**Hand-over after the customer visit: robot tool changer**

The customer builds welding and handling cells around robots that carry 300 kg at the wrist. Each robot swaps between several grippers and weld guns, and fitters now do this by hand. They want an air-operated changer: a master plate on the robot and a matching plate on each tool. We expect 1,000 pairs a year. This is a premium product; reliability comes before price.

**Fits**
- Robot flange ISO 9409-1-125: ten M10 on a 125 mm circle, 80 mm centring recess, 10 mm pin. The tools were made to bolt to that same flange.
- Nine air lines must cross the joint: five G3/8 and four G1/2, hoses leaving sideways. No line may be tighter than a 9 mm bore.
- Control air arrives by G1/8.
- Our signal modules screw to a flat side with M4.
- Leave places for later switches: locked, unlocked, tool present.

**Duty**
- At the normal 5.5 bar, hold 1,800 Nm bending and 2,000 Nm twist, emergency stops included.
- Lock and unlock on anything from 4.5 to 6.3 bar.
- If air fails, the tool may go slack but must not fall.
- The robot may stop 1.5 mm short and 2 mm to one side. The changer must lift the tool the rest of the way.
- The tool returns to within 0.05 mm either way.
- Halls run from 10 to 50 °C. A parked tool can be 25 °C colder than the robot's half.

**Limits**
- Within 240 mm diameter and 130 mm thick when coupled; 10.5 kg the pair.
- No more than 300 cm³ of compressed air, measured at line pressure, per lock and unlock.
- Whatever wears at the air joints is changed from the front, with the master still on the robot.

**Our means**
We have CNC turning, milling, grinding and an assembly bench. Regular suppliers cover castings, forgings, sheet metal, plastics, rubber, heat treatment, coatings and standard hardware.

The designer's answer:

**What the joint must hold**

1. **Clamp force: 31 kN at 5.5 bar.** Bending tries to open the joint about its edge. I count only a hard steel ring of 72.5 mm radius as the pivot: 1,800 Nm / 0.0725 m = 24.8 kN. A hanging 300 kg adds 2.9 kN. Nine lines at 6.3 bar push the plates apart with up to 2.0 kN. The sum is 29.7 kN, so I design for 31 kN.

2. **Twist: 12.3 kN on each of two pins.** I rate the joint at 2,260 Nm, above the 2,000 asked. With pins at 92 mm radius, 2,260 / (2 × 0.092) = 12.3 kN.

**Getting 31 kN out of shop air**

3. **A wedge, not a direct pull.** A piston pulling 31 kN directly at 5.5 bar needs 56,400 mm², or 268 mm diameter, which is over the 240 limit. Instead, a piston pushes a tapered cam that drives twelve 16 mm balls outward, behind a steel race in the tool plate.

4. **Bore 105 mm.** The M10 holes fix the room: their inner edges lie at 57 mm radius, which leaves 4.5 mm of wall, or 3.75 in the wider rear mouth. Thrust is 0.55 × π × 52.5² = 4.76 kN. A 90 mm bore would give about 24 kN of clamp, too little.

5. **Five tapers on one cam.** One taper can't do every job. At 20° throughout, the clamp would be about 12 kN. At 4.5° throughout, the balls' 2.2 mm of working travel would take 28 mm of stroke. So the cam has, in order:
   - 45° entry, which lets the balls sink 0.19 mm below the collar when unlocked.
   - 20° lift. At 4.5 bar and a pessimistic friction of 0.15, the outward push is 3.9 / tan(20° + 8.5°) = 7.2 kN. The cam also pushes the balls against the front of their holes, which costs 0.15 × 3.9 = 0.6 kN. Against the race's nose at 47° the rest lifts 6.6 / (1/tan 38.8° + 0.15) = 4.7 kN; the tool weighs 2.9 kN.
   - 5° reverse taper, 3 mm long, for loss of air.
   - 12° draw, which closes the faces.
   - 4.5° lock. At a greased friction of 0.1, 4.76 / tan(4.5° + 5.7°) = 26.4 kN outward. The same rubbing takes 0.5 kN. The race, pushed at 61° from the radial, turns the rest into 25.9 / (1/tan 55.3° + 0.1) = 33 kN.

6. **No spring.** A spring strong enough to hold the lock would work against every unlocking. With the reverse taper, the load itself presses the balls in and holds the cam forward. The tool can sag by about 0.23 mm.

7. **Stroke 23 mm.** The faces close at 17.3 mm. The rest takes up elastic give, tolerances and wear; I expect a stall near 19.5 mm.

**Steel where it rolls and clamps, aluminium elsewhere**

8. **Coupling, cam and race in 440C at 58 HRC.** Each ball presses the race with 31 / (12 × sin 61°) = 2.95 kN. The race's track is hollow, radius 20 mm, to spread this. The coupling flange and the race are ground flush with their plates, so steel clamps on steel. The ten M10 pass through the coupling flange, so the pull goes straight to the robot.

9. **Bodies in 6061-T6.** Solid steel plates would break the mass limit. Castings would save chips, but pores could join neighbouring air lines, so I start from bar.

**Finding the tool and returning to the same place**

10. **Two tapered pins, one slotted bush.** The pin's taper narrows to 9.5 mm and the bush's mouth opens to 14.7 mm, so it catches an error of 2.6 mm. The shank has 0.03 mm of play. A 25 °C difference over the 184 mm between pins is 0.11 mm, which would jam two round bushes. The bore of one bush is therefore 0.3 mm longer toward the other. Twist acts across the slot, so both pins still carry it.

**Nine lines around the lock**

11. **Passages at 85.5 mm radius**, outside the steel rings, 10.2 and 12.5 mm in bore. They turn outward to threaded ports in the rim. Rubber seals stand 4 mm proud and are squeezed into 45° cones in the tool plate. A bead holds each one in its seat, so it comes out by hand.

12. **Switches.** A bay in the rim has two bores into the cylinder, closed by caps until needed. The piston's front land covers the lock bore from 16 to 22 mm of stroke, so it reports a held tool, not an empty stop. A pocket in the face faces a steel target in the tool plate.

**Making 1,000 pairs**

- Bodies: turn from bar, mill faces and flats, drill the rim on an indexer, anodise. Cylinder, stem bore and cover seat are cut in one chucking.
- Coupling and race: turn from tube, drill and tap, harden, grind. Counterbores in the coupling have round corners against quench cracks.
- Cam: turn, harden, then grind all tapers in one holding so their steps stay true to each other.
- Piston and rear cover: turn from aluminium bar and anodise; the piston's coat is hard.
- Pins and bushes: turn 440C, harden, grind.
- Port seals: mould in NBR.
- Sensor caps: laser cut from stainless sheet. Sensor target: turn and zinc plate.
- Bought: balls, screws, O-rings, and split acetal guide rings that keep piston and stem off the aluminium.

**Putting it together**

1. Press the pin bushes into the master body.
2. Fit the stem's O-ring and guide ring; push in the piston with its rings from behind.
3. Seat the coupling and fit its four M5 screws.
4. Load greased balls from inside the collar, then the cam and its M12 screw. A peg spanner in the piston's back pockets takes the torque.
5. Fit the rear cover with its O-ring and six M4 screws, then the sensor caps.
6. Screw in the pins with a hex key through their bores; press in the nine seals by thumb.
7. On the tool body, press in both bushes, bond the target, and draw in the race with twelve M6 from behind.
8. Test for leaks, clamp force and hold without air.

**Check against the brief**

| Target | Verdict |
|---|---|
| 1,000 pairs a year | The processes suit this number; machine hours per pair are still to be worked out before release |
| Flange, ports, M4 flats | Met; the tool side has the recess, threads and pin hole |
| Lines at least 9 mm | Drilled 10.2 mm or more; the small seals narrow when squeezed, so to be tested |
| 1,800 Nm bending at 5.5 bar | To be tested: while greased, the joint tips at (33 − 4.9) × 0.0725 ≈ 2,000 Nm, less what the squeezed seals push back; one side starts to gap sooner |
| 2,000 Nm twist | Met: rated 2,260; pin bending about 455 MPa, against a yield near 1,900; the aluminium around the bushes sees at most about 200 with the press fit, against 276 |
| Lock and unlock, 4.5 to 6.3 bar | Lifting force met; unlocking after a high-pressure lock to be tested |
| Tool stays on without air | Not shown yet: to slip back, the cam must push the balls about 0.16 mm outward against the load, but with the tool above the master only friction holds it; to be tested at full load and in every position |
| 1.5 mm short, 2 mm aside | Met for a centred tool that is free to shift: lifts 4.7 kN against 2.9, and catches 2.6 mm; an off-centre tool rubs on the pins and collar, so to be tested |
| Return within 0.05 mm | 0.03 mm from nominal play with both halves equally warm, to be tested; **missed** with a tool 25 °C colder, whose centre shifts by about 0.05 mm more. A third pin is needed, square to the line through these two, with all three bushes slotted toward the centre; room for it among the air lines has to be found |
| 10 to 50 °C, 25 °C difference | Fits and slot met: bushes keep 0.04 mm of press at 50 °C, steel rings 0.02 mm of play a side at 10 °C, and the slot gives 0.15 mm each way against 0.11; running to be tested |
| 240 × 130 mm | Met: 215 mm across, 118 mm with the boss |
| 10.5 kg | Met: 9.3 kg |
| 300 cm³ of air | **Missed**: 16,610 mm² × 19.5 mm = 324 cm³ swept; filling the piston's pockets (48 cm³) and the unused stroke (28 cm³) adds 76 × 5.5 / 6.5 = 64, so about 390 cm³ |
| Seals from the front | Met |
| Places for switches | Met |
| Price | Not costed |

**Trade-offs and open points**

- A 101 mm bore would still take about 360 cm³ of air, and the clamp would fall to about 30.3 kN, below the 31 I design for. So I ask the customer: can the cells supply 390 cm³ per lock and unlock? The answer isn't in yet.
- The rating depends on grease. At a friction of 0.15 the clamp falls to about 22 kN, and the bending target is missed. Cam, balls and race must therefore be greased afresh before the clamp falls below 31 kN; at 0.11 it is already 30, so a wear test has to show that fresh grease stays above 31, and for how long.
- Ball contact pressure is estimated at 4 GPa, with peaks of 4.6 on the cam. The cam will bed in by a few micrometres. At 6.3 bar the peak is about 4.8. Both peaks are above the 4.2 usual for ball bearings at rest, so the lock's life stays open: a cycling test must show that the bedding stops, or the lock needs larger balls.
- Only 0.85 mm of aluminium separates the large seals' grooves from the coupling recess, and 0.45 mm between the chamfers at the face. The steel flange backs it.
- Removing the piston means taking the master off the robot.

The model below still has two pins. I won't release it until the third pin is in and tested, every other test named above is passed, the machine hours are worked out, the greasing interval is set, and the customer has accepted the air use.

design.py (build123d, millimetres) builds the pieces and their assembly, and ends with product, the parts list, where each made piece names the folder of its shop programs. Its other words: bodies: what moves as one, the first standing still; joins: how the copies of a body hold; joints: a tree, each at 0 in the pose drawn; after: joints that move first; holds_by: the pair that keeps a setting, or hand, or load; loose: taken away before the rest moves; stops: copies that meet at the end of a range; followers: pushed along until they touch; order: each copy with the way it comes from, and how far; show: about six seconds of the product at work; part_of: the larger machine; yearly: how many are made in a year; spec: the ratings, loads, sizes and flows of such a product; turn: leaves its place by turning; aside: pushed off its place meanwhile.

FILE: design.py
"""Pneumatic robot tool changer, 300 kg: master plate and tool plate.

Each plate's pieces are built with z out of its coupling face, and that face at z = 0.
"""
from math import cos, pi, radians, sin, sqrt, tan

from build123d import *


# Outline of both plates
BODY_R, FLAT_Y, EDGE = 107.5, 87.5, 0.5
MASTER_T, TOOL_T = 73, 39
RING_R = 73  # recesses for the coupling and the race
NOTCH_ANGLES, NOTCH_R, NOTCH_W, NOTCH_DEPTH = (0, 145, 215), 107, 3.2, 4  # teaching marks
MODULE_X, MODULE_Z, MODULE_THREAD = (-46, -20, -6, 6, 20, 46), (-7, -16, -25), 6.5  # M4 in the flats

# Mounting faces, ISO 9409-1-125: ten M10, pin hole 10 H7, centring 80
BOLT_R, BOLT_ANGLES = 62.5, [a for a in range(0, 360, 30) if a % 180]
BOLT_HOLE, BOLT_CBORE, BOLT_CBORE_DEPTH = 11, 17.5, 10.5
BOLT_THREAD, DOWEL_D, DOWEL_DEPTH, DOWEL_ANGLE = 20, 10, 12, 180
CENTRING_R = 40
BOSS_H = 6

# Air lines; the angles are those on the master's face
PORT_R = 85.5
PORT_ANGLES = {"G3/8": (14, 136, 172, 188, 356), "G1/2": (31, 154, 206, 334)}
PORT_BORE = {"G3/8": 10.2, "G1/2": 12.5}
SEAL_D = {"G3/8": 20, "G1/2": 22.5}
SEAL_LIP, SEAL_NOSE, CONE_OVER = 1.2, 4, 0.5
SEAL_SEAT, SEAL_PRESS, SEAL_BEAD, SEAL_BEAD_Z = 5, 0.04, 1, -2.5  # a bead seals in the seat
SEAL_GROOVE, SEAL_GROOVE_W, SEAL_LEAD = 0.4, 3, 0.3  # and catches in a groove at its floor
MASTER_PORT_Z, TOOL_PORT_Z, PORT_SPOT_R = -43, -19, 106.3
PIPE = {  # ISO 228 ports: major, pitch, core, thread depth, drill depth, flat seat
    "G1/8": (9.73, 0.907, 8.8, 8.5, 11, 15),
    "G3/8": (16.66, 1.337, 15, 12.5, 18, 23),
    "G1/2": (20.96, 1.814, 19, 14.5, 18, 28)}
METRIC = {3: (0.5, 2.5), 4: (0.7, 3.3), 5: (0.8, 4.2), 6: (1, 5), 10: (1.5, 8.5), 12: (1.75, 10.2)}  # pitch, core
M3_HOLE = 3.4

# Coupling
FLANGE_T = 15  # flange and race are ground flush with their plates, so that the lock clamps steel on steel
REGISTER_PLAY = 0.03  # a side
COLLAR_R, COLLAR_BORE_R, COLLAR_H = 52.5, 43.75, 26.5
COLLAR_NOSE_R, COLLAR_NOSE_H, COLLAR_ROOT = 50, 3, 1
FLANGE_SCREW_ANGLES, FLANGE_CBORE, FLANGE_CBORE_DEPTH = (15, 105, 195, 285), 10, 5.5
FLANGE_HOLE, FLANGE_THREAD, CBORE_ROOT = 5.5, 13, 0.75
JACK_R, JACK_ANGLES = 68.2, (75, 165, 255, 345)
BALL_D, BALL_Z, BALL_ANGLES = 16, 14, range(15, 360, 30)
BALL_HOLE, LIP_R, LIP_ANGLE = 16.1, 51.4, 14  # the mouth narrows in a cone that keeps the ball in
BALL_HOLE_Z = BALL_Z - (BALL_HOLE - BALL_D) / 2  # a loaded ball rides on the front wall of its hole
BALL_MOUTH = BALL_HOLE - 2 * (COLLAR_R - LIP_R) * tan(radians(LIP_ANGLE))

# Cam, drawn unlocked; cam, balls and race run in MoS2 grease
CAM_FACE_Z, CAM_FACE_R, CAM_RECESS_R, CAM_FLOOR_Z, CAM_FILLET = 9, 38, 32.75, -2, 2  # unlocked, it lets the balls sink below the collar's outside
VENT_D, VENT_R, VENT_ANGLE = 3.5, 20, 19  # vents the room behind the cam
CAM_SEAT_Z, CAM_BACK_Z, CAM_SKIRT_R, CAM_HOLE = -8, -11, 36, 13
KNEE_R, CREST_R, LIFT_ANGLE = 39.5, 41.6, 20  # this taper lifts a 300 kg tool across a gap of 2
SAFE_ANGLE, SAFE_L = 5, 3  # this reverse taper keeps the tool on without air
SHOULDER_R, DRAW_ANGLE = 41.85, 12  # this taper closes the faces
LOCK_ANGLE, LOCK_L = 4.5, 6.4  # and this one clamps them
KNEE_ROUND, CREST_ROUND, VALLEY_ROUND, SHOULDER_ROUND = 1.5, 2, 4, 10
KNEE_Z = CAM_FACE_Z - (KNEE_R - CAM_FACE_R)  # the entry taper is 45 degrees
CREST_Z = KNEE_Z - (CREST_R - KNEE_R) / tan(radians(LIFT_ANGLE))
VALLEY_R, VALLEY_Z = CREST_R - SAFE_L * tan(radians(SAFE_ANGLE)), CREST_Z - SAFE_L
SHOULDER_Z = VALLEY_Z - (SHOULDER_R - VALLEY_R) / tan(radians(DRAW_ANGLE))
CAM_R = SHOULDER_R + LOCK_L * tan(radians(LOCK_ANGLE))
BALL_IN_R = CAM_FACE_R + CAM_FACE_Z - BALL_Z + BALL_D / sqrt(2)
BALL_OUT_R = LIP_R - BALL_D / 2 * tan(radians(LIP_ANGLE / 2))

# Cylinder
BORE_R, STEM_R, STROKE, WALL_T, PISTON_T = 52.5, 15, 23, 6, 20
LOCK_TRAVEL = 17.3  # the faces close here; the rest of the stroke draws 0.26 more, for give, tolerances and wear
HUB_R, HUB_Z = 22, -9  # the wall's hub guides the stem close behind the cam
GUIDE_T, GUIDE_W, GUIDE_SPLIT, LAND_PLAY = 1.55, 4, 2, 0.25  # piston and stem run on guide rings, clear of the metal
RUN_PLAY, PAD_R, PAD_H, SPIGOT_R, SPIGOT_H, STEM_THREAD = 0.05, 22, 0.5, 8, 2.5, 25
POCKET_R, POCKET_D, POCKET_DEPTH, POCKET_ANGLES = 31, 28, 13, range(0, 360, 60)  # a peg spanner holds the piston here against the cam screw
PISTON_GROOVE, STEM_GROOVE, COVER_GROOVE = (49.6, 4.5), (17, 3.3), (51.7, 2.65)  # root radius, width
PISTON_GUIDE, STEM_GUIDE = (BORE_R - RUN_PLAY - GUIDE_T, GUIDE_W + 0.1), (STEM_R + GUIDE_T, GUIDE_W + 0.1)
FRONT_LAND, REAR_LAND, HUB_LAND = 6, 3.2, 1.5  # the piston's two lands are the targets of the lock and unlock sensors
MOUTH_R, MOUTH_L, BORE_LEAD_L = 53.25, 2.9, 1.4  # the wider mouth takes the piston's O-ring past the cross holes
MOUTH_LEAD_W, MOUTH_LEAD_L = 0.5, 0.9  # leads the cover's O-ring in
COVER_R, COVER_FLANGE_T, COVER_DISH_R, COVER_DISH_DEPTH = 71, 4, 36, 9  # its rim centres it, and the mounting screws clamp it
COVER_SCREW_ANGLES, COVER_THREAD, COVER_HOLE, COVER_CSK, COVER_DOWEL_HOLE = range(45, 360, 60), 9.5, 4.5, 9.2, 10.2
WALL_Z, SOCKET_Z = -FLANGE_T - WALL_T, CAM_SEAT_Z + SPIGOT_H + EDGE
COVER_Z, COVER_SEAT_Z = WALL_Z - STROKE - PISTON_T, COVER_FLANGE_T - MASTER_T
PISTON_FACE_Z = WALL_Z - STROKE - PAD_H
PISTON_GUIDE_Z, PISTON_RING_Z = PISTON_FACE_Z - FRONT_LAND - PISTON_GUIDE[1] / 2, COVER_Z + PAD_H + REAR_LAND + PISTON_GROOVE[1] / 2
STEM_GUIDE_Z, STEM_RING_Z = HUB_Z - HUB_LAND - STEM_GUIDE[1] / 2, WALL_Z + HUB_LAND + STEM_GROOVE[1] / 2
COVER_RING_Z = COVER_SEAT_Z + MOUTH_LEAD_L + COVER_GROOVE[1] / 2
FEED_ANGLE, FEED_D, FEED_Z = 5, 4, (WALL_Z - 1.2, COVER_Z + 1.2)  # unlock and lock ports, clear of the O-rings

# Places for the optional sensors
SENSOR_ANGLE, READY_R, READY_W, READY_DEPTH, READY_FLARE_X = 315, 79, 9, 5, 61
READY_RELIEF, READY_SCREW_R, READY_THREAD = 2.5, 98, 6
BAY_ANGLE, BAY_R, BAY_W, BAY_Z, BAY_CORNER, SENSOR_D = 316, 76, 28, -20, 8, 4
# The front land covers the lock sensor from a stroke of 16 to 22: with a tool held, but neither in the fail-safe nor at the empty stop
SENSOR_Z = (PISTON_FACE_Z - FRONT_LAND + STROKE - 1, FEED_Z[1])  # lock and unlock
CAP_L, CAP_W, CAP_T, CAP_PITCH, CAP_THREAD, CAP_RING_SEAT = 19.5, 11, 3.04, 8.5, 7, (8, 1.15)
CAP_SCREW_Z = (SENSOR_Z[0] - CAP_PITCH, SENSOR_Z[1] + CAP_PITCH)
DIMPLE_R, DIMPLE_ANGLE, DIMPLE_D = 75.5, 347, 3
TARGET_R, TARGET_D, TARGET_SUNK = 82.5, 9, 1
TARGET_L, TARGET_PLAY = 6, 0.08  # room for the plating and the adhesive

# Alignment
PIN_R, PIN_ANGLES = 92, (49, 224)
PIN_D, PIN_H, PIN_STRAIGHT, PIN_TIP_D, PIN_NOSE, PIN_KEY_HOLE = 12.7, 29, 12, 9.5, 1.5, 4
BUSH_D, PIN_BUSH_MOUTH, TOOL_BUSH_MOUTH = 22, 0.5, 1
PRESS, PIN_PLAY = 0.05, 0.04  # a bush stays tight in the aluminium at 60 C; pressing it in takes 0.01 of the play
BUSH_SLOT = 0.3  # one tool bush is this much longer toward the other, for plates that differ in pitch or warmth
PIN_BUSH_L, TOOL_BUSH_L, BUSH_SUNK, BUSH_LEAD, BUSH_RELIEF = 28, 22, 0.2, 1.5, 19
STUD_IN, STUD_THREAD, PIN_THREAD = 10, 11.5, 12
LIGHTENING_D, LIGHTENING_DEPTH = 25, 25  # in the master's back, behind the pins

# Race
RACE_BORE_R, RACE_LEAD, RACE_SCREW_R, RACE_SCREW_ANGLES, RACE_CSK = 52.7, 2.8, 65.5, range(15, 360, 30), 7.6
RACE_T, RACE_ANGLE = 13, 61  # the angle is that of the locked balls' push, from the radial
TRACK_R, RACE_NOSE = 20, 1.2  # the track is ground hollow to spread that push, and rounded into the bore
RACE_HOLE, RACE_CBORE, RACE_CBORE_DEPTH = 6.6, 11, 8  # the screws get 9 Nm, which the aluminium under their heads bears
CAVITY_R, CAVITY_KNEE = 59, 16.2  # room for the locked balls
FLOOR_R, FLOOR_DEPTH, FLOOR_CHAMFER = 51, 28, 3.5
BALL_LOCK_R = SHOULDER_R + (SHOULDER_Z + LOCK_TRAVEL - BALL_Z) * tan(radians(LOCK_ANGLE)) + BALL_D / 2 / cos(radians(LOCK_ANGLE))
TRACK_AT = (BALL_LOCK_R - (TRACK_R - BALL_D / 2) * cos(radians(RACE_ANGLE)), -BALL_Z - (TRACK_R - BALL_D / 2) * sin(radians(RACE_ANGLE)))

TOOL_AT, TOOL_YAW, APPROACH = (183, -82), -49, 45

DOWN = (Align.CENTER, Align.CENTER, Align.MAX)
UP = (Align.CENTER, Align.CENTER, Align.MIN)


def polar(r, angle):
    return r * cos(radians(angle)), r * sin(radians(angle))


def mirrored(angles):
    """The master's angles as they lie on the tool plate's face."""
    return [(180 - a) % 360 for a in angles]


def front(r, angles, z=0):
    return [Pos(*polar(r, a), z) for a in angles]


def back(r, angles, z):
    return [Pos(*polar(r, a), z) * Rot(180, 0, 0) for a in angles]


def rim(r, angles, z):
    """Places whose z points radially outward, and whose x points to the back."""
    return [Rot(0, 0, a) * Pos(r, 0, z) * Rot(0, 90, 0) for a in angles]


def ball_rest(angle):
    return BALL_IN_R if angle < 180 else BALL_OUT_R


def groove(land_r, size, z):
    """Corners of a ring's groove, from its upper side down."""
    root_r, width = size
    return [(land_r, z + width / 2), (root_r, z + width / 2), (root_r, z - width / 2), (land_r, z - width / 2)]


def turned(profile, rounds=(), mode=Mode.ADD):
    """Revolves (r, z) corners about z; rounds are (corner, radius)."""
    with BuildSketch(Plane.XZ, mode=Mode.PRIVATE) as section:
        Polygon(*profile, align=None)
        for corner, radius in rounds:
            fillet(section.vertices().sort_by_distance(corner)[0], radius)
    revolve(section.sketch, Axis.Z, mode=mode)


def bored(places, d, depth):
    with Locations(*places):
        Cylinder(d / 2, depth, align=DOWN, mode=Mode.SUBTRACT)


def drilled(places, d, depth):
    """With the point of a 140 degree drill."""
    bored(places, d, depth)
    with Locations(*[at * Pos(0, 0, -depth) for at in places]):
        Cone(0, d / 2, d / 2 * tan(radians(20)), align=DOWN, mode=Mode.SUBTRACT)


def counterbored(places, d, depth):
    """With a round corner, for a piece that is hardened."""
    with BuildPart(mode=Mode.PRIVATE) as room:
        Cylinder(d / 2, depth, align=DOWN)
        fillet(room.edges().sort_by(Axis.Z)[0], CBORE_ROOT)
    with Locations(*places):
        add(room.part, mode=Mode.SUBTRACT)


def sunk(places, d):
    """A 90 degree countersink."""
    with Locations(*places):
        Cone(0, d / 2, d / 2, align=DOWN, mode=Mode.SUBTRACT)


def tapped(places, size, depth):
    pitch, core = METRIC[size]
    bored(places, size, depth)
    bored(places, core, depth + 3 * pitch)


def dowel_hole(angles, z):
    bored(back(BOLT_R, angles, z), DOWEL_D, DOWEL_DEPTH)
    bored(back(BOLT_R, angles, z), DOWEL_D - 0.2, DOWEL_DEPTH + 1)


def pipe_port(angles, z, size):
    major, pitch, core, thread, drill, seat = PIPE[size]
    bored(rim(BODY_R, angles, z), seat, BODY_R - PORT_SPOT_R)
    bored(rim(PORT_SPOT_R, angles, z), major, thread)
    drilled(rim(PORT_SPOT_R, angles, z), core, drill)


def plate(thickness, notch_angles):
    """What both bodies share: outline, teaching notches and module holes."""
    with BuildPart(mode=Mode.PRIVATE) as blank:
        with BuildSketch():
            Circle(BODY_R)
            Rectangle(2 * BODY_R, 2 * FLAT_Y, mode=Mode.INTERSECT)
        extrude(amount=-thickness)
        chamfer(blank.edges().filter_by(Plane.XY), EDGE)
        with BuildSketch():
            with Locations(*[Rot(0, 0, a) * Pos(NOTCH_R + NOTCH_W / 2, 0) for a in notch_angles]):
                SlotCenterToCenter(NOTCH_W, NOTCH_W)
        extrude(amount=-NOTCH_DEPTH, mode=Mode.SUBTRACT)
        tapped([Pos(x, s * FLAT_Y, z) * Rot(-s * 90, 0, 0) for s in (1, -1) for x in MODULE_X for z in MODULE_Z], 4, MODULE_THREAD)
    add(blank.part)


def sensor_place(outward, sideways):
    return tuple(Vector(outward, sideways).rotate(Axis.Z, SENSOR_ANGLE))[:2]


def ready_pocket():
    """Corners of the ready-to-lock sensor's pocket; the first two are the inner ones."""
    half = READY_W / 2
    knee = READY_FLARE_X * sqrt(2) + half
    corners = [(READY_R, half), (READY_R, -half), (knee, -half), (BODY_R + half, knee - BODY_R - 2 * half), (BODY_R + half, half)]
    return [sensor_place(u, v) for u, v in corners]


# Turned sections, as (r, z)
HUB_BORE_R = STEM_R + LAND_PLAY
MASTER_RECESS = [(RING_R + EDGE, 0), (RING_R, -EDGE), (RING_R, -FLANGE_T), (HUB_R, -FLANGE_T), (HUB_R, HUB_Z), (HUB_BORE_R + EDGE, HUB_Z), (HUB_BORE_R, HUB_Z - EDGE)]
MASTER_BORE = [(HUB_BORE_R, WALL_Z + EDGE), (HUB_BORE_R + EDGE, WALL_Z), (BORE_R, WALL_Z), (BORE_R, COVER_Z + MOUTH_L + BORE_LEAD_L), (MOUTH_R, COVER_Z + MOUTH_L),
               (MOUTH_R, COVER_SEAT_Z + MOUTH_LEAD_L), (MOUTH_R + MOUTH_LEAD_W, COVER_SEAT_Z), (COVER_R, COVER_SEAT_Z), (COVER_R, EDGE - MASTER_T), (COVER_R + EDGE, -MASTER_T)]
TOOL_BORE = [(RING_R + EDGE, 0), (RING_R, -EDGE), (RING_R, -RACE_T), (CAVITY_R, -RACE_T), (CAVITY_R, -CAVITY_KNEE), (FLOOR_R, -FLOOR_DEPTH),
             (CENTRING_R + FLOOR_CHAMFER, -FLOOR_DEPTH), (CENTRING_R, -FLOOR_DEPTH - FLOOR_CHAMFER), (CENTRING_R, EDGE - TOOL_T), (CENTRING_R + EDGE, -TOOL_T)]
REGISTER_R = RING_R - REGISTER_PLAY
CAM_FLANK = [(CAM_FACE_R, CAM_FACE_Z), (KNEE_R, KNEE_Z), (CREST_R, CREST_Z), (VALLEY_R, VALLEY_Z), (SHOULDER_R, SHOULDER_Z), (CAM_R, SHOULDER_Z - LOCK_L), (CAM_R, CAM_BACK_Z + EDGE)]
CAM_ROUNDS = list(zip(CAM_FLANK[1:], (KNEE_ROUND, CREST_ROUND, VALLEY_ROUND, SHOULDER_ROUND)))
BUSH_R, BUSH_BORE_R, SHANK_R = (BUSH_D + PRESS) / 2, PIN_D / 2, (PIN_D - PIN_PLAY) / 2
PIN_FLANK = [(PIN_TIP_D / 2 - PIN_NOSE, PIN_H), (PIN_TIP_D / 2, PIN_H - PIN_NOSE), (SHANK_R, PIN_STRAIGHT), (SHANK_R, EDGE - PIN_BUSH_L)]


def make_master_body():
    with BuildPart() as body:
        plate(MASTER_T, NOTCH_ANGLES)
        turned([(0, 0), *MASTER_RECESS, *groove(HUB_BORE_R, STEM_GUIDE, STEM_GUIDE_Z), *groove(HUB_BORE_R, STEM_GROOVE, STEM_RING_Z),
                *MASTER_BORE, (0, -MASTER_T)], mode=Mode.SUBTRACT)
        bored(front(BOLT_R, BOLT_ANGLES), BOLT_HOLE, MASTER_T)
        dowel_hole([DOWEL_ANGLE], COVER_SEAT_Z)
        tapped(front(BOLT_R, FLANGE_SCREW_ANGLES, -FLANGE_T), 5, FLANGE_THREAD)
        tapped(back(BOLT_R, COVER_SCREW_ANGLES, COVER_SEAT_Z), 4, COVER_THREAD)
        bored(front(PIN_R, PIN_ANGLES), BUSH_D, PIN_BUSH_L)
        tapped(front(PIN_R, PIN_ANGLES, -PIN_BUSH_L), 6, PIN_THREAD)
        bored(back(PIN_R, PIN_ANGLES, -MASTER_T), LIGHTENING_D, LIGHTENING_DEPTH)
        for size, angles in PORT_ANGLES.items():
            bored(front(PORT_R, angles), SEAL_D[size], SEAL_SEAT)
            bored(front(PORT_R, angles, SEAL_GROOVE_W - SEAL_SEAT), SEAL_D[size] + 2 * SEAL_GROOVE, SEAL_GROOVE_W)
            with Locations(*front(PORT_R, angles)):
                Cone(SEAL_D[size] / 2, SEAL_D[size] / 2 + SEAL_LEAD, SEAL_LEAD, align=DOWN, mode=Mode.SUBTRACT)
            drilled(front(PORT_R, angles), PORT_BORE[size], PORT_BORE[size] / 2 - MASTER_PORT_Z)
            pipe_port(angles, MASTER_PORT_Z, size)
        for z in FEED_Z:
            pipe_port([FEED_ANGLE], z, "G1/8")
            drilled(rim(BODY_R, [FEED_ANGLE], z), FEED_D, BODY_R - BORE_R + 1)
        # Bay for the lock and unlock sensors
        with BuildSketch(Plane.XY.offset(BAY_Z)):
            with Locations(Rot(0, 0, BAY_ANGLE) * Pos(BODY_R, 0)):
                RectangleRounded(2 * (BODY_R - BAY_R), BAY_W, BAY_CORNER)
        extrude(amount=-MASTER_T, mode=Mode.SUBTRACT)
        for z, screw_z in zip(SENSOR_Z, CAP_SCREW_Z):
            drilled(rim(BAY_R, [BAY_ANGLE], z), SENSOR_D, BAY_R - BORE_R + 1)
            bored(rim(BAY_R, [BAY_ANGLE], z), *CAP_RING_SEAT)
            tapped(rim(BAY_R, [BAY_ANGLE], screw_z), 3, CAP_THREAD)
        # Pocket for the ready-to-lock sensor
        with BuildSketch():
            Polygon(*ready_pocket(), align=None)
            with Locations(*ready_pocket()[:2]):
                Circle(READY_RELIEF / 2)
        extrude(amount=-READY_DEPTH, mode=Mode.SUBTRACT)
        tapped(front(READY_SCREW_R, [SENSOR_ANGLE], -READY_DEPTH), 3, READY_THREAD)
        sunk(front(DIMPLE_R, [DIMPLE_ANGLE]), DIMPLE_D)
    return body.part


def make_tool_body():
    with BuildPart() as body:
        plate(TOOL_T, mirrored(NOTCH_ANGLES))
        turned([(0, 0), *TOOL_BORE, (0, -TOOL_T)], mode=Mode.SUBTRACT)
        bored(back(BOLT_R, BOLT_ANGLES, -TOOL_T), 10, BOLT_THREAD)
        bored(back(BOLT_R, BOLT_ANGLES, -TOOL_T), METRIC[10][1], TOOL_T)
        dowel_hole(mirrored([DOWEL_ANGLE]), -TOOL_T)
        bored(back(RACE_SCREW_R, RACE_SCREW_ANGLES, -TOOL_T), RACE_HOLE, TOOL_T)
        bored(back(RACE_SCREW_R, RACE_SCREW_ANGLES, -TOOL_T), RACE_CBORE, RACE_CBORE_DEPTH)
        bored(front(PIN_R, mirrored(PIN_ANGLES)), BUSH_D, TOOL_BUSH_L)
        bored(front(PIN_R, mirrored(PIN_ANGLES)), BUSH_RELIEF, TOOL_T)
        for size, angles in PORT_ANGLES.items():
            sunk(front(PORT_R, mirrored(angles)), SEAL_D[size] + CONE_OVER)
            drilled(front(PORT_R, mirrored(angles)), PORT_BORE[size], PORT_BORE[size] / 2 - TOOL_PORT_Z)
            pipe_port(mirrored(angles), TOOL_PORT_Z, size)
        bored(front(TARGET_R, mirrored([SENSOR_ANGLE])), TARGET_D, TARGET_SUNK + TARGET_L)
        sunk(front(TARGET_R, mirrored([SENSOR_ANGLE])), TARGET_D + 2 * TARGET_SUNK)
    return body.part


def make_coupling():
    with BuildPart() as coupling:
        turned([(COLLAR_BORE_R, COLLAR_H - EDGE), (COLLAR_BORE_R + EDGE, COLLAR_H), (COLLAR_NOSE_R, COLLAR_H), (COLLAR_R, COLLAR_H - COLLAR_NOSE_H),
                (COLLAR_R, 0), (REGISTER_R - EDGE, 0), (REGISTER_R, -EDGE), (REGISTER_R, 1 - FLANGE_T), (REGISTER_R - 1, -FLANGE_T),
                (COLLAR_BORE_R + EDGE, -FLANGE_T), (COLLAR_BORE_R, EDGE - FLANGE_T)], [((COLLAR_R, 0), COLLAR_ROOT)])
        bored(front(BOLT_R, BOLT_ANGLES), BOLT_HOLE, FLANGE_T)
        counterbored(front(BOLT_R, BOLT_ANGLES), BOLT_CBORE, BOLT_CBORE_DEPTH)
        bored(front(BOLT_R, FLANGE_SCREW_ANGLES), FLANGE_HOLE, FLANGE_T)
        counterbored(front(BOLT_R, FLANGE_SCREW_ANGLES), FLANGE_CBORE, FLANGE_CBORE_DEPTH)
        bored(front(JACK_R, JACK_ANGLES), 6, FLANGE_T)
        bored(rim(LIP_R, BALL_ANGLES, BALL_HOLE_Z), BALL_HOLE, BALL_D)
        with Locations(*rim(LIP_R, BALL_ANGLES, BALL_HOLE_Z)):
            Cone(BALL_HOLE / 2, BALL_MOUTH / 2, COLLAR_R - LIP_R, align=UP, mode=Mode.SUBTRACT)
    return coupling.part


def make_cam():
    with BuildPart() as cam:
        turned([(0, CAM_FLOOR_Z), (CAM_RECESS_R, CAM_FLOOR_Z), (CAM_RECESS_R, CAM_FACE_Z - EDGE), (CAM_RECESS_R + EDGE, CAM_FACE_Z),
                *CAM_FLANK, (CAM_R - EDGE, CAM_BACK_Z), (CAM_SKIRT_R, CAM_BACK_Z), (CAM_SKIRT_R, CAM_SEAT_Z),
                (SPIGOT_R + EDGE, CAM_SEAT_Z), (SPIGOT_R, CAM_SEAT_Z + EDGE), (SPIGOT_R, SOCKET_Z), (0, SOCKET_Z)],
               [*CAM_ROUNDS, ((CAM_RECESS_R, CAM_FLOOR_Z), CAM_FILLET), ((CAM_SKIRT_R, CAM_SEAT_Z), CAM_FILLET), ((SPIGOT_R, SOCKET_Z), EDGE)])
        bored([Pos(0, 0, CAM_FLOOR_Z)], CAM_HOLE, CAM_FLOOR_Z - CAM_SEAT_Z)
        bored(front(VENT_R, [VENT_ANGLE], CAM_FLOOR_Z), VENT_D, CAM_FLOOR_Z - CAM_SEAT_Z)
    return cam.part


def piston_section():
    r, stem, spigot = BORE_R - LAND_PLAY, STEM_R - RUN_PLAY, SPIGOT_R - REGISTER_PLAY
    top, face, rear = CAM_SEAT_Z + SPIGOT_H, PISTON_FACE_Z, COVER_Z + PAD_H
    return [(spigot - EDGE, top), (spigot, top - EDGE), (spigot, CAM_SEAT_Z), (stem - EDGE, CAM_SEAT_Z), (stem, CAM_SEAT_Z - 3 * EDGE),
            (stem, face + PAD_H), (PAD_R, face + PAD_H), (PAD_R + PAD_H, face), (r - EDGE, face), (r, face - EDGE),
            *groove(r, PISTON_GUIDE, PISTON_GUIDE_Z), *groove(r, PISTON_GROOVE, PISTON_RING_Z),
            (r, rear + EDGE), (r - EDGE, rear), (PAD_R + PAD_H, rear), (PAD_R, COVER_Z)]


def make_piston():
    with BuildPart() as piston:
        turned([(0, CAM_SEAT_Z + SPIGOT_H), *piston_section(), (0, COVER_Z)])
        tapped([Pos(0, 0, CAM_SEAT_Z + SPIGOT_H)], 12, STEM_THREAD)
        bored(back(POCKET_R, POCKET_ANGLES, COVER_Z), POCKET_D, POCKET_DEPTH)
    return piston.part


def cover_section():
    r, flange, boss, end = MOUTH_R - RUN_PLAY, COVER_R - REGISTER_PLAY, CENTRING_R - 0.01, -MASTER_T - BOSS_H
    return [(r - EDGE, COVER_Z), (r, COVER_Z - EDGE), *groove(r, COVER_GROOVE, COVER_RING_Z), (r, COVER_SEAT_Z),
            (flange - EDGE, COVER_SEAT_Z), (flange, COVER_SEAT_Z - EDGE), (flange, -MASTER_T), (boss, -MASTER_T), (boss, end + 1), (boss - 1, end),
            (COVER_DISH_R, end), (COVER_DISH_R - COVER_DISH_DEPTH, end + COVER_DISH_DEPTH)]


def make_rear_cover():  # its boss is the 80 h7 spigot of ISO 9409-1-125
    with BuildPart() as cover:
        turned([(0, COVER_Z), *cover_section(), (0, COVER_DISH_DEPTH - MASTER_T - BOSS_H)])
        bored(back(BOLT_R, BOLT_ANGLES, -MASTER_T), BOLT_HOLE, COVER_FLANGE_T)
        bored(back(BOLT_R, [DOWEL_ANGLE], -MASTER_T), COVER_DOWEL_HOLE, COVER_FLANGE_T)
        bored(back(BOLT_R, COVER_SCREW_ANGLES, -MASTER_T), COVER_HOLE, COVER_FLANGE_T)
        sunk(back(BOLT_R, COVER_SCREW_ANGLES, -MASTER_T), COVER_CSK)
    return cover.part


def make_race():
    with BuildPart() as race:
        turned([(RACE_BORE_R + RACE_LEAD, 0), (REGISTER_R - EDGE, 0), (REGISTER_R, -EDGE), (REGISTER_R, 1 - RACE_T), (REGISTER_R - 1, -RACE_T),
                (RACE_BORE_R, -RACE_T), (RACE_BORE_R, -RACE_LEAD)])
        with BuildSketch(Plane.XZ):
            with Locations(TRACK_AT):
                Circle(TRACK_R)
            Rectangle(2 * CAVITY_R, 4 * RACE_T, mode=Mode.INTERSECT)
        revolve(axis=Axis.Z, mode=Mode.SUBTRACT)
        fillet(race.edges().filter_by(Plane.XY).group_by(SortBy.RADIUS)[0].sort_by(Axis.Z)[0], RACE_NOSE)
        bored(front(RACE_SCREW_R, RACE_SCREW_ANGLES), 6, RACE_T)
        sunk(front(RACE_SCREW_R, RACE_SCREW_ANGLES), RACE_CSK)
    return race.part


def make_alignment_pin():
    with BuildPart() as pin:
        turned([(0, PIN_H), *PIN_FLANK, (SHANK_R - EDGE, -PIN_BUSH_L), (0, -PIN_BUSH_L)])
        bored([Pos(0, 0, PIN_H)], PIN_KEY_HOLE, PIN_H + PIN_BUSH_L)  # a hex key reaches the set screw through it
        tapped(back(0, [0], -PIN_BUSH_L), 6, STUD_THREAD)
    return pin.part


def bush(length, mouth):
    with BuildPart(mode=Mode.PRIVATE) as part:
        turned([(BUSH_BORE_R + mouth, -BUSH_SUNK), (BUSH_R, -BUSH_SUNK), (BUSH_R, BUSH_LEAD - length), (BUSH_R - EDGE, -length),
                (BUSH_BORE_R, -length), (BUSH_BORE_R, -BUSH_SUNK - mouth)])
    return part.part


def make_pin_bush():
    return bush(PIN_BUSH_L, PIN_BUSH_MOUTH)


def make_tool_bush():
    return bush(TOOL_BUSH_L, TOOL_BUSH_MOUTH)


def make_slotted_bush():
    with BuildPart() as part:
        add(make_tool_bush())
        with BuildSketch():
            SlotCenterToCenter(BUSH_SLOT, PIN_D)
        extrude(amount=-TOOL_BUSH_L, mode=Mode.SUBTRACT)
    return part.part


def port_seal(size):
    r, bore = (SEAL_D[size] + SEAL_PRESS) / 2, PORT_BORE[size] / 2
    with BuildPart() as seal:
        turned([(bore, -SEAL_SEAT), (r - EDGE, -SEAL_SEAT), (r + SEAL_BEAD, SEAL_BEAD_Z - EDGE), (r + SEAL_BEAD, SEAL_BEAD_Z),
                (r, SEAL_BEAD_Z + SEAL_BEAD), (r, SEAL_LIP), (r + SEAL_LIP - SEAL_NOSE, SEAL_NOSE), (bore + EDGE, SEAL_NOSE), (bore, SEAL_NOSE - EDGE)])
    return seal.part


def make_small_port_seal():
    return port_seal("G3/8")


def make_large_port_seal():
    return port_seal("G1/2")


def make_sensor_cap():
    with BuildPart() as cap:
        with BuildSketch():
            with Locations((CAP_PITCH / 2, 0)):
                SlotOverall(CAP_L, CAP_W)
            with Locations((CAP_PITCH, 0)):
                Circle(M3_HOLE / 2, mode=Mode.SUBTRACT)
        extrude(amount=CAP_T)
    return cap.part


def make_sensor_target():
    with BuildPart() as target:
        Cylinder((TARGET_D - TARGET_PLAY) / 2, TARGET_L, align=DOWN)
        chamfer(target.edges().filter_by(GeomType.CIRCLE), EDGE)
    return target.part


def socket(z, key, depth):
    with BuildSketch(Plane.XY.offset(z), mode=Mode.PRIVATE) as hexagon:
        RegularPolygon(key / 2, 6, major_radius=False)
    extrude(hexagon.sketch, amount=-depth, mode=Mode.SUBTRACT)


def make_socket_screw(d, length, head, key):
    with BuildPart() as screw:
        Cylinder(head / 2, d, align=UP)
        chamfer(screw.edges().sort_by(Axis.Z)[-1], d / 12)
        Cylinder(d / 2, length, align=DOWN)
        chamfer(screw.edges().sort_by(Axis.Z)[0], d / 10)
        socket(d, key, 0.55 * d)
    return screw.part


def make_cover_screw():
    with BuildPart() as screw:
        turned([(0, 0), (4.48, 0), (2, -2.48), (2, -12), (0, -12)])
        socket(0, 2.5, 1.8)
    return screw.part


def make_set_screw():
    with BuildPart() as screw:
        Cylinder(3, 20, align=DOWN)
        socket(0, 3, 3.5)
    return screw.part


def make_ball():
    with BuildPart() as ball:
        Sphere(BALL_D / 2)
    return ball.part


def make_o_ring(bore, cord):
    with BuildPart() as ring:
        Torus((bore + cord) / 2, cord / 2)
    return ring.part


def make_guide_ring(inner_r):
    with BuildPart() as ring:
        Cylinder(inner_r + GUIDE_T, GUIDE_W)
        Cylinder(inner_r, GUIDE_W, mode=Mode.SUBTRACT)
        with Locations((inner_r, 0)):
            Box(4 * GUIDE_T, GUIDE_SPLIT, GUIDE_W, mode=Mode.SUBTRACT)
    return ring.part


MASTER = Pos(0, 0, FLAT_Y) * Rot(90, 0, 0)
TOOL = Pos(*TOOL_AT, FLAT_Y) * Rot(0, 0, TOOL_YAW) * Rot(90, 0, 0)
CAPS = [rim(BAY_R, [BAY_ANGLE], z)[0] * Rot(0, 0, turn) for z, turn in zip(SENSOR_Z, (0, 180))]
TOOL_BUSHES = front(PIN_R, mirrored(PIN_ANGLES))
SLOT_ANGLE = sum(mirrored(PIN_ANGLES)) / 2 - 90  # along the line through both bushes

if __name__ == "__main__":
    ball, pin, pin_bush = make_ball(), make_alignment_pin(), make_pin_bush()
    small_seal, large_seal, cap, cap_ring = make_small_port_seal(), make_large_port_seal(), make_sensor_cap(), make_o_ring(5, 1.5)
    flange_screw, race_screw = make_socket_screw(5, 20, 8.5, 4), make_socket_screw(6, 30, 10, 5)
    cap_screw, cover_screw, set_screw = make_socket_screw(3, 8, 5.5, 2.5), make_cover_screw(), make_set_screw()
    assembly = Compound(children=[
        MASTER * make_master_body(),  # Master body
        MASTER * make_coupling(),  # Coupling
        *[MASTER * at * flange_screw for at in front(BOLT_R, FLANGE_SCREW_ANGLES, -FLANGE_CBORE_DEPTH)],  # Coupling screw
        *[MASTER * Pos(*polar(ball_rest(a), a), BALL_Z) * ball for a in BALL_ANGLES],  # Ball
        MASTER * make_cam(),  # Cam
        MASTER * Pos(0, 0, CAM_FLOOR_Z) * make_socket_screw(12, 25, 18, 10),  # Cam screw
        MASTER * make_piston(),  # Piston
        MASTER * Pos(0, 0, PISTON_RING_Z) * make_o_ring(99, 3.5),  # Piston O-ring
        MASTER * Pos(0, 0, PISTON_GUIDE_Z) * make_guide_ring(PISTON_GUIDE[0]),  # Piston guide ring
        MASTER * Pos(0, 0, STEM_RING_Z) * make_o_ring(29.5, 2.5),  # Stem O-ring
        MASTER * Pos(0, 0, STEM_GUIDE_Z) * make_guide_ring(STEM_R),  # Stem guide ring
        MASTER * make_rear_cover(),  # Rear cover
        MASTER * Pos(0, 0, COVER_RING_Z) * make_o_ring(103, 2),  # Cover O-ring
        *[MASTER * at * cover_screw for at in back(BOLT_R, COVER_SCREW_ANGLES, (COVER_CSK - 8.96) / 2 - MASTER_T)],  # Cover screw
        *[MASTER * at * cap for at in CAPS],  # Sensor cap
        *[MASTER * at * Pos(0, 0, 0.75 - CAP_RING_SEAT[1]) * cap_ring for at in CAPS],  # Sensor cap O-ring
        *[MASTER * at * Pos(CAP_PITCH, 0, CAP_T) * cap_screw for at in CAPS],  # Sensor cap screw
        *[MASTER * at * pin_bush for at in front(PIN_R, PIN_ANGLES)],  # Pin bush
        *[MASTER * at * pin for at in front(PIN_R, PIN_ANGLES)],  # Alignment pin
        *[MASTER * at * set_screw for at in front(PIN_R, PIN_ANGLES, STUD_IN - PIN_BUSH_L)],  # Pin screw
        *[MASTER * at * small_seal for at in front(PORT_R, PORT_ANGLES["G3/8"])],  # Small port seal
        *[MASTER * at * large_seal for at in front(PORT_R, PORT_ANGLES["G1/2"])],  # Large port seal
        TOOL * make_tool_body(),  # Tool body
        TOOL * make_race(),  # Race
        *[TOOL * at * race_screw for at in back(RACE_SCREW_R, RACE_SCREW_ANGLES, RACE_CBORE_DEPTH - TOOL_T)],  # Race screw
        TOOL * TOOL_BUSHES[0] * make_tool_bush(),  # Tool bush
        TOOL * TOOL_BUSHES[1] * Rot(0, 0, SLOT_ANGLE) * make_slotted_bush(),  # Slotted bush
        TOOL * front(TARGET_R, mirrored([SENSOR_ANGLE]), -TARGET_SUNK)[0] * make_sensor_target(),  # Sensor target
    ])


def way(plate_at, *vector):
    """A plate's direction in the product's frame."""
    return list((plate_at * Pos(*vector)).position - plate_at.position)


def spot(plate_at, r, angle, z):
    return list((plate_at * Pos(*polar(r, angle), z)).position)


def copies(name, count):
    return [f"{name}-{n + 1}" for n in range(count)]


def put(names, direction, travel=40):
    return {"put": names, "from": direction, "travel": travel}


def port_mate(copy, plate_at, size, angle, z):
    return [copy, size + " port", spot(plate_at, PORT_SPOT_R, angle, z), way(plate_at, *polar(1, angle), 0)]


def made(folder, material, finish):
    return {"folder": folder, "material": material, "finish": finish}


ALUMINIUM, HARD_STEEL = "aluminium 6061-T6", "stainless steel 440C"
TARGET_STEEL, CAP_STEEL = "free-cutting steel 11SMnPb30", "stainless steel 304"
ORANGE, SCREW_COAT = "#d9620a anodised aluminium", "#6f9a96 paint"  # the screws are class 12.9 with a zinc-flake coat
GUIDE = {"material": "acetal (POM)", "finish": "black plastic", "flexible": True}
FACE, REAR, TOOL_FACE, TOOL_REAR = way(MASTER, 0, 0, 1), way(MASTER, 0, 0, -1), way(TOOL, 0, 0, 1), way(TOOL, 0, 0, -1)
BAY = way(MASTER, *polar(1, BAY_ANGLE), 0)
BUSHES = ["Tool bush-1", "Slotted bush-1"]
BALLS = [(f"ball {n + 1}", f"Ball-{n + 1}", a) for n, a in enumerate(BALL_ANGLES)]
# Newtons at 5.5 bar: the rating, the piston's thrust, and each ball's outward push
LOCK_FORCE, THRUST = 31000, round(0.55 * pi * BORE_R**2)
BALL_FORCE = round(LOCK_FORCE / tan(radians(RACE_ANGLE)) / len(BALLS))
PIN_FORCE = round(2260e3 / len(PIN_ANGLES) / PIN_R)  # the rated torque of 2260 Nm
SWING = -180 - TOOL_YAW
_turn = complex(*polar(1, SWING))
PIVOT = (complex(0, -APPROACH) - _turn * complex(*TOOL_AT)) / (1 - _turn)

product = {
    "name": "Robot tool changer",
    "yearly": 1000,
    "part_of": "industrial robot",
    "pieces": {
        "Master body": made("master_body", ALUMINIUM, ORANGE),
        "Tool body": made("tool_body", ALUMINIUM, ORANGE),
        "Coupling": made("coupling", HARD_STEEL, "stainless steel"),
        "Cam": made("cam", HARD_STEEL, "stainless steel"),
        "Race": made("race", HARD_STEEL, "stainless steel"),
        "Piston": made("piston", ALUMINIUM, "grey anodised aluminium"),
        "Rear cover": made("rear_cover", ALUMINIUM, ORANGE),
        "Alignment pin": made("alignment_pin", HARD_STEEL, "stainless steel"),
        "Pin bush": made("pin_bush", HARD_STEEL, "stainless steel"),
        "Tool bush": made("tool_bush", HARD_STEEL, "stainless steel"),
        "Slotted bush": made("slotted_bush", HARD_STEEL, "stainless steel"),
        "Small port seal": made("small_port_seal", "rubber NBR", "black rubber"),
        "Large port seal": made("large_port_seal", "rubber NBR", "black rubber"),
        "Sensor cap": made("sensor_cap", CAP_STEEL, "stainless steel"),
        "Sensor target": made("sensor_target", TARGET_STEEL, "zinc steel"),
        "Ball": {"bought": "BALL 16", "finish": "chrome"},
        "Coupling screw": {"bought": "ISO4762 M5x20", "finish": SCREW_COAT},
        "Cam screw": {"bought": "ISO4762 M12x25", "finish": SCREW_COAT},
        "Race screw": {"bought": "ISO4762 M6x30", "finish": SCREW_COAT},
        "Cover screw": {"bought": "ISO10642 M4x12", "finish": SCREW_COAT},
        "Sensor cap screw": {"bought": "ISO4762 M3x8", "finish": SCREW_COAT},
        "Pin screw": {"bought": "ISO4026 M6x20", "finish": "blackened steel"},
        "Piston guide ring": {"bought": "split piston guide ring 105 x 101.9 x 4", **GUIDE},
        "Stem guide ring": {"bought": "split rod guide ring 30 x 33.1 x 4", **GUIDE},
        "Piston O-ring": {"bought": "ORING 99x3.5", "material": "rubber NBR"},
        "Stem O-ring": {"bought": "ORING 29.5x2.5", "material": "rubber NBR"},
        "Cover O-ring": {"bought": "ORING 103x2", "material": "rubber NBR"},
        "Sensor cap O-ring": {"bought": "ORING 5x1.5", "material": "rubber NBR"}},
    "bodies": {
        "master": ["Master body-1"],
        "piston": ["Piston-1", "Piston O-ring-1", "Piston guide ring-1", "Cam-1", "Cam screw-1"],
        **{name: [copy] for name, copy, a in BALLS},
        "tool": ["Tool body-1", "Race-1", "Sensor target-1", *copies("Race screw", 12), *BUSHES]},
    "joins": [  # every screw also goes in with removable threadlocker, and the seals press in by thumb
        *[[copy, "Master body-1", "press"] for copy in copies("Pin bush", 2) + copies("Small port seal", 5) + copies("Large port seal", 4)],
        *[[copy, "Tool body-1", "press"] for copy in BUSHES],
        ["Sensor target-1", "Tool body-1", "glue"],
        *[[f"Pin screw-{n}", f"Alignment pin-{n}", "glue"] for n in (1, 2)]],  # permanent threadlocker, so that the key turns the pin
    "joints": [
        # With a tool on, the cam stalls on its locking taper near LOCK_TRAVEL; only without one does it reach its stop
        {"name": "lock", "type": "slide", "on": "master", "moves": "piston", "at": spot(MASTER, 0, 0, STEM_RING_Z), "axis": FACE,
         "range": [0, STROKE], "holds_by": "load", "after": {"robot.slide": 0, "robot.turn": 0}},
        # The balls also roll, and have play in their holes
        *[{"name": name, "type": "slide", "on": "master", "moves": name, "at": spot(MASTER, ball_rest(a), a, BALL_Z),
           "axis": way(MASTER, *polar(1, a), 0), "range": [BALL_IN_R - ball_rest(a), BALL_OUT_R - ball_rest(a)]} for name, copy, a in BALLS],
        # No joint links the plates: this is the robot's move, and only the locked balls hold the tool plate on
        {"name": "robot", "type": "turn-slide", "on": "master", "moves": "tool", "at": [PIVOT.real, PIVOT.imag, FLAT_Y], "axis": FACE,
         "about": [0, 0, 1], "range": {"slide": [-APPROACH, 0], "turn": [SWING, 0]}, "loose": True}],
    "stops": [{"joint": "lock", "at": 0, "between": ["Piston-1", "Rear cover-1"]},
              {"joint": "lock", "at": STROKE, "between": ["Piston-1", "Master body-1"]}],
    "followers": [{"joint": name, "between": [copy, "Cam-1"], "toward": -1} if a < 180 else
                  {"joint": name, "between": [copy, "Race-1"], "toward": 1} for name, copy, a in BALLS],
    "order": [
        put(["Master body-1"], FACE),
        put(copies("Pin bush", 2), FACE),
        put(["Stem O-ring-1"], FACE),  # folded into its groove, as the piston's and the cover's are stretched into theirs
        put(["Stem guide ring-1"], FACE),
        {"group": "piston", "steps": [put(["Piston-1"], REAR), put(["Piston guide ring-1"], FACE, 60), put(["Piston O-ring-1"], REAR)]},
        put(["@piston"], REAR, 80),
        put(["Coupling-1"], FACE),
        put(copies("Coupling screw", 4), FACE, 60),
        *[{"put": [copy], "path": [way(MASTER, *polar(-BALL_D - 2, a), 0), way(MASTER, 0, 0, 30)]} for name, copy, a in BALLS],
        {**put(["Cam-1"], FACE), "aside": {copy: way(MASTER, *polar(BALL_OUT_R - BALL_IN_R, a), 0) for name, copy, a in BALLS if a < 180}},
        put(["Cam screw-1"], FACE, 60),
        {"group": "cover", "steps": [put(["Rear cover-1"], FACE), put(["Cover O-ring-1"], FACE)]},
        put(["@cover"], REAR),
        put(copies("Cover screw", 6), REAR),
        put(copies("Sensor cap O-ring", 2), BAY),
        put(copies("Sensor cap", 2), BAY),
        put(copies("Sensor cap screw", 2), BAY),
        *[{"group": f"pin {n}", "steps": [put([f"Alignment pin-{n}"], FACE), put([f"Pin screw-{n}"], REAR)]} for n in (1, 2)],
        *[put([f"@pin {n}"], FACE, 70) for n in (1, 2)],
        put(copies("Small port seal", 5) + copies("Large port seal", 4), FACE),
        {"group": "tool plate", "steps": [
            put(["Tool body-1"], TOOL_FACE),
            put([*BUSHES, "Sensor target-1"], TOOL_FACE),
            put(["Race-1"], TOOL_FACE),
            put(copies("Race screw", 12), TOOL_REAR)]},
        put(["@tool plate"], TOOL_REAR, 60)],
    "show": [
        {"move": {"lock": STROKE}, "seconds": 0.7},
        {"move": {"lock": 0}, "seconds": 0.7},
        {"move": {"robot.turn": SWING}, "seconds": 1.2},
        {"move": {"robot.slide": -APPROACH}, "seconds": 0.8},
        {"move": {"lock": LOCK_TRAVEL}, "seconds": 0.6},
        {"move": {"lock": 0}, "seconds": 0.6},
        {"move": {"robot.slide": 0}, "seconds": 0.6},
        {"move": {"robot.turn": 0}, "seconds": 1}],
    "spec": {
        "size": [None, None, 2 * FLAT_Y],
        "grams": 9300,
        "celsius": [5, 60],
        "mates": [["Master body-1", "robot tool 125", spot(MASTER, 0, 0, -MASTER_T), REAR],
                  ["Tool body-1", "robot flange 125", spot(TOOL, 0, 0, -TOOL_T), TOOL_REAR],  # only its recess, threads and pin hole: it has no 160 rim
                  *[port_mate("Master body-1", MASTER, "G1/8", FEED_ANGLE, z) for z in FEED_Z],
                  *[port_mate("Master body-1", MASTER, size, angles[0], MASTER_PORT_Z) for size, angles in PORT_ANGLES.items()],
                  *[port_mate("Tool body-1", TOOL, size, mirrored(angles)[0], TOOL_PORT_Z) for size, angles in PORT_ANGLES.items()]],
        "work": [{"drive": "lock", "by": "fluid", "out": "ball 3", "travel": 5, "newtons": BALL_FORCE, "rated": round(THRUST / len(BALLS))}],
        "loads": [{"in": "Master body-1", "bar": 7}, {"in": "Rear cover-1", "bar": 7},
                  {"on": "Coupling-1", "newtons": LOCK_FORCE, "way": FACE}, {"on": "Race-1", "newtons": LOCK_FORCE, "way": TOOL_FACE},
                  *[{"on": f"Alignment pin-{n + 1}", "newtons": PIN_FORCE, "way": way(MASTER, *polar(1, a + 90), 0), "at": spot(MASTER, PIN_R, a, 2)}
                    for n, a in enumerate(PIN_ANGLES)]],
        "flows": [*[{"of": "air", "bar": 7, "in": spot(at, PORT_SPOT_R - 2, a, z), "out": spot(at, PORT_R, a, -1), "bore": 9}
                    for at, z, side in ((MASTER, MASTER_PORT_Z, list), (TOOL, TOOL_PORT_Z, mirrored)) for angles in PORT_ANGLES.values() for a in side(angles[:1])],
                  *[{"of": "air", "bar": 7, "in": spot(MASTER, PORT_SPOT_R - 2, FEED_ANGLE, z), "out": spot(MASTER, BORE_R - 10, FEED_ANGLE, z),
                     "open": {"lock": STROKE / 2}, "bore": 3} for z in FEED_Z]]},
}
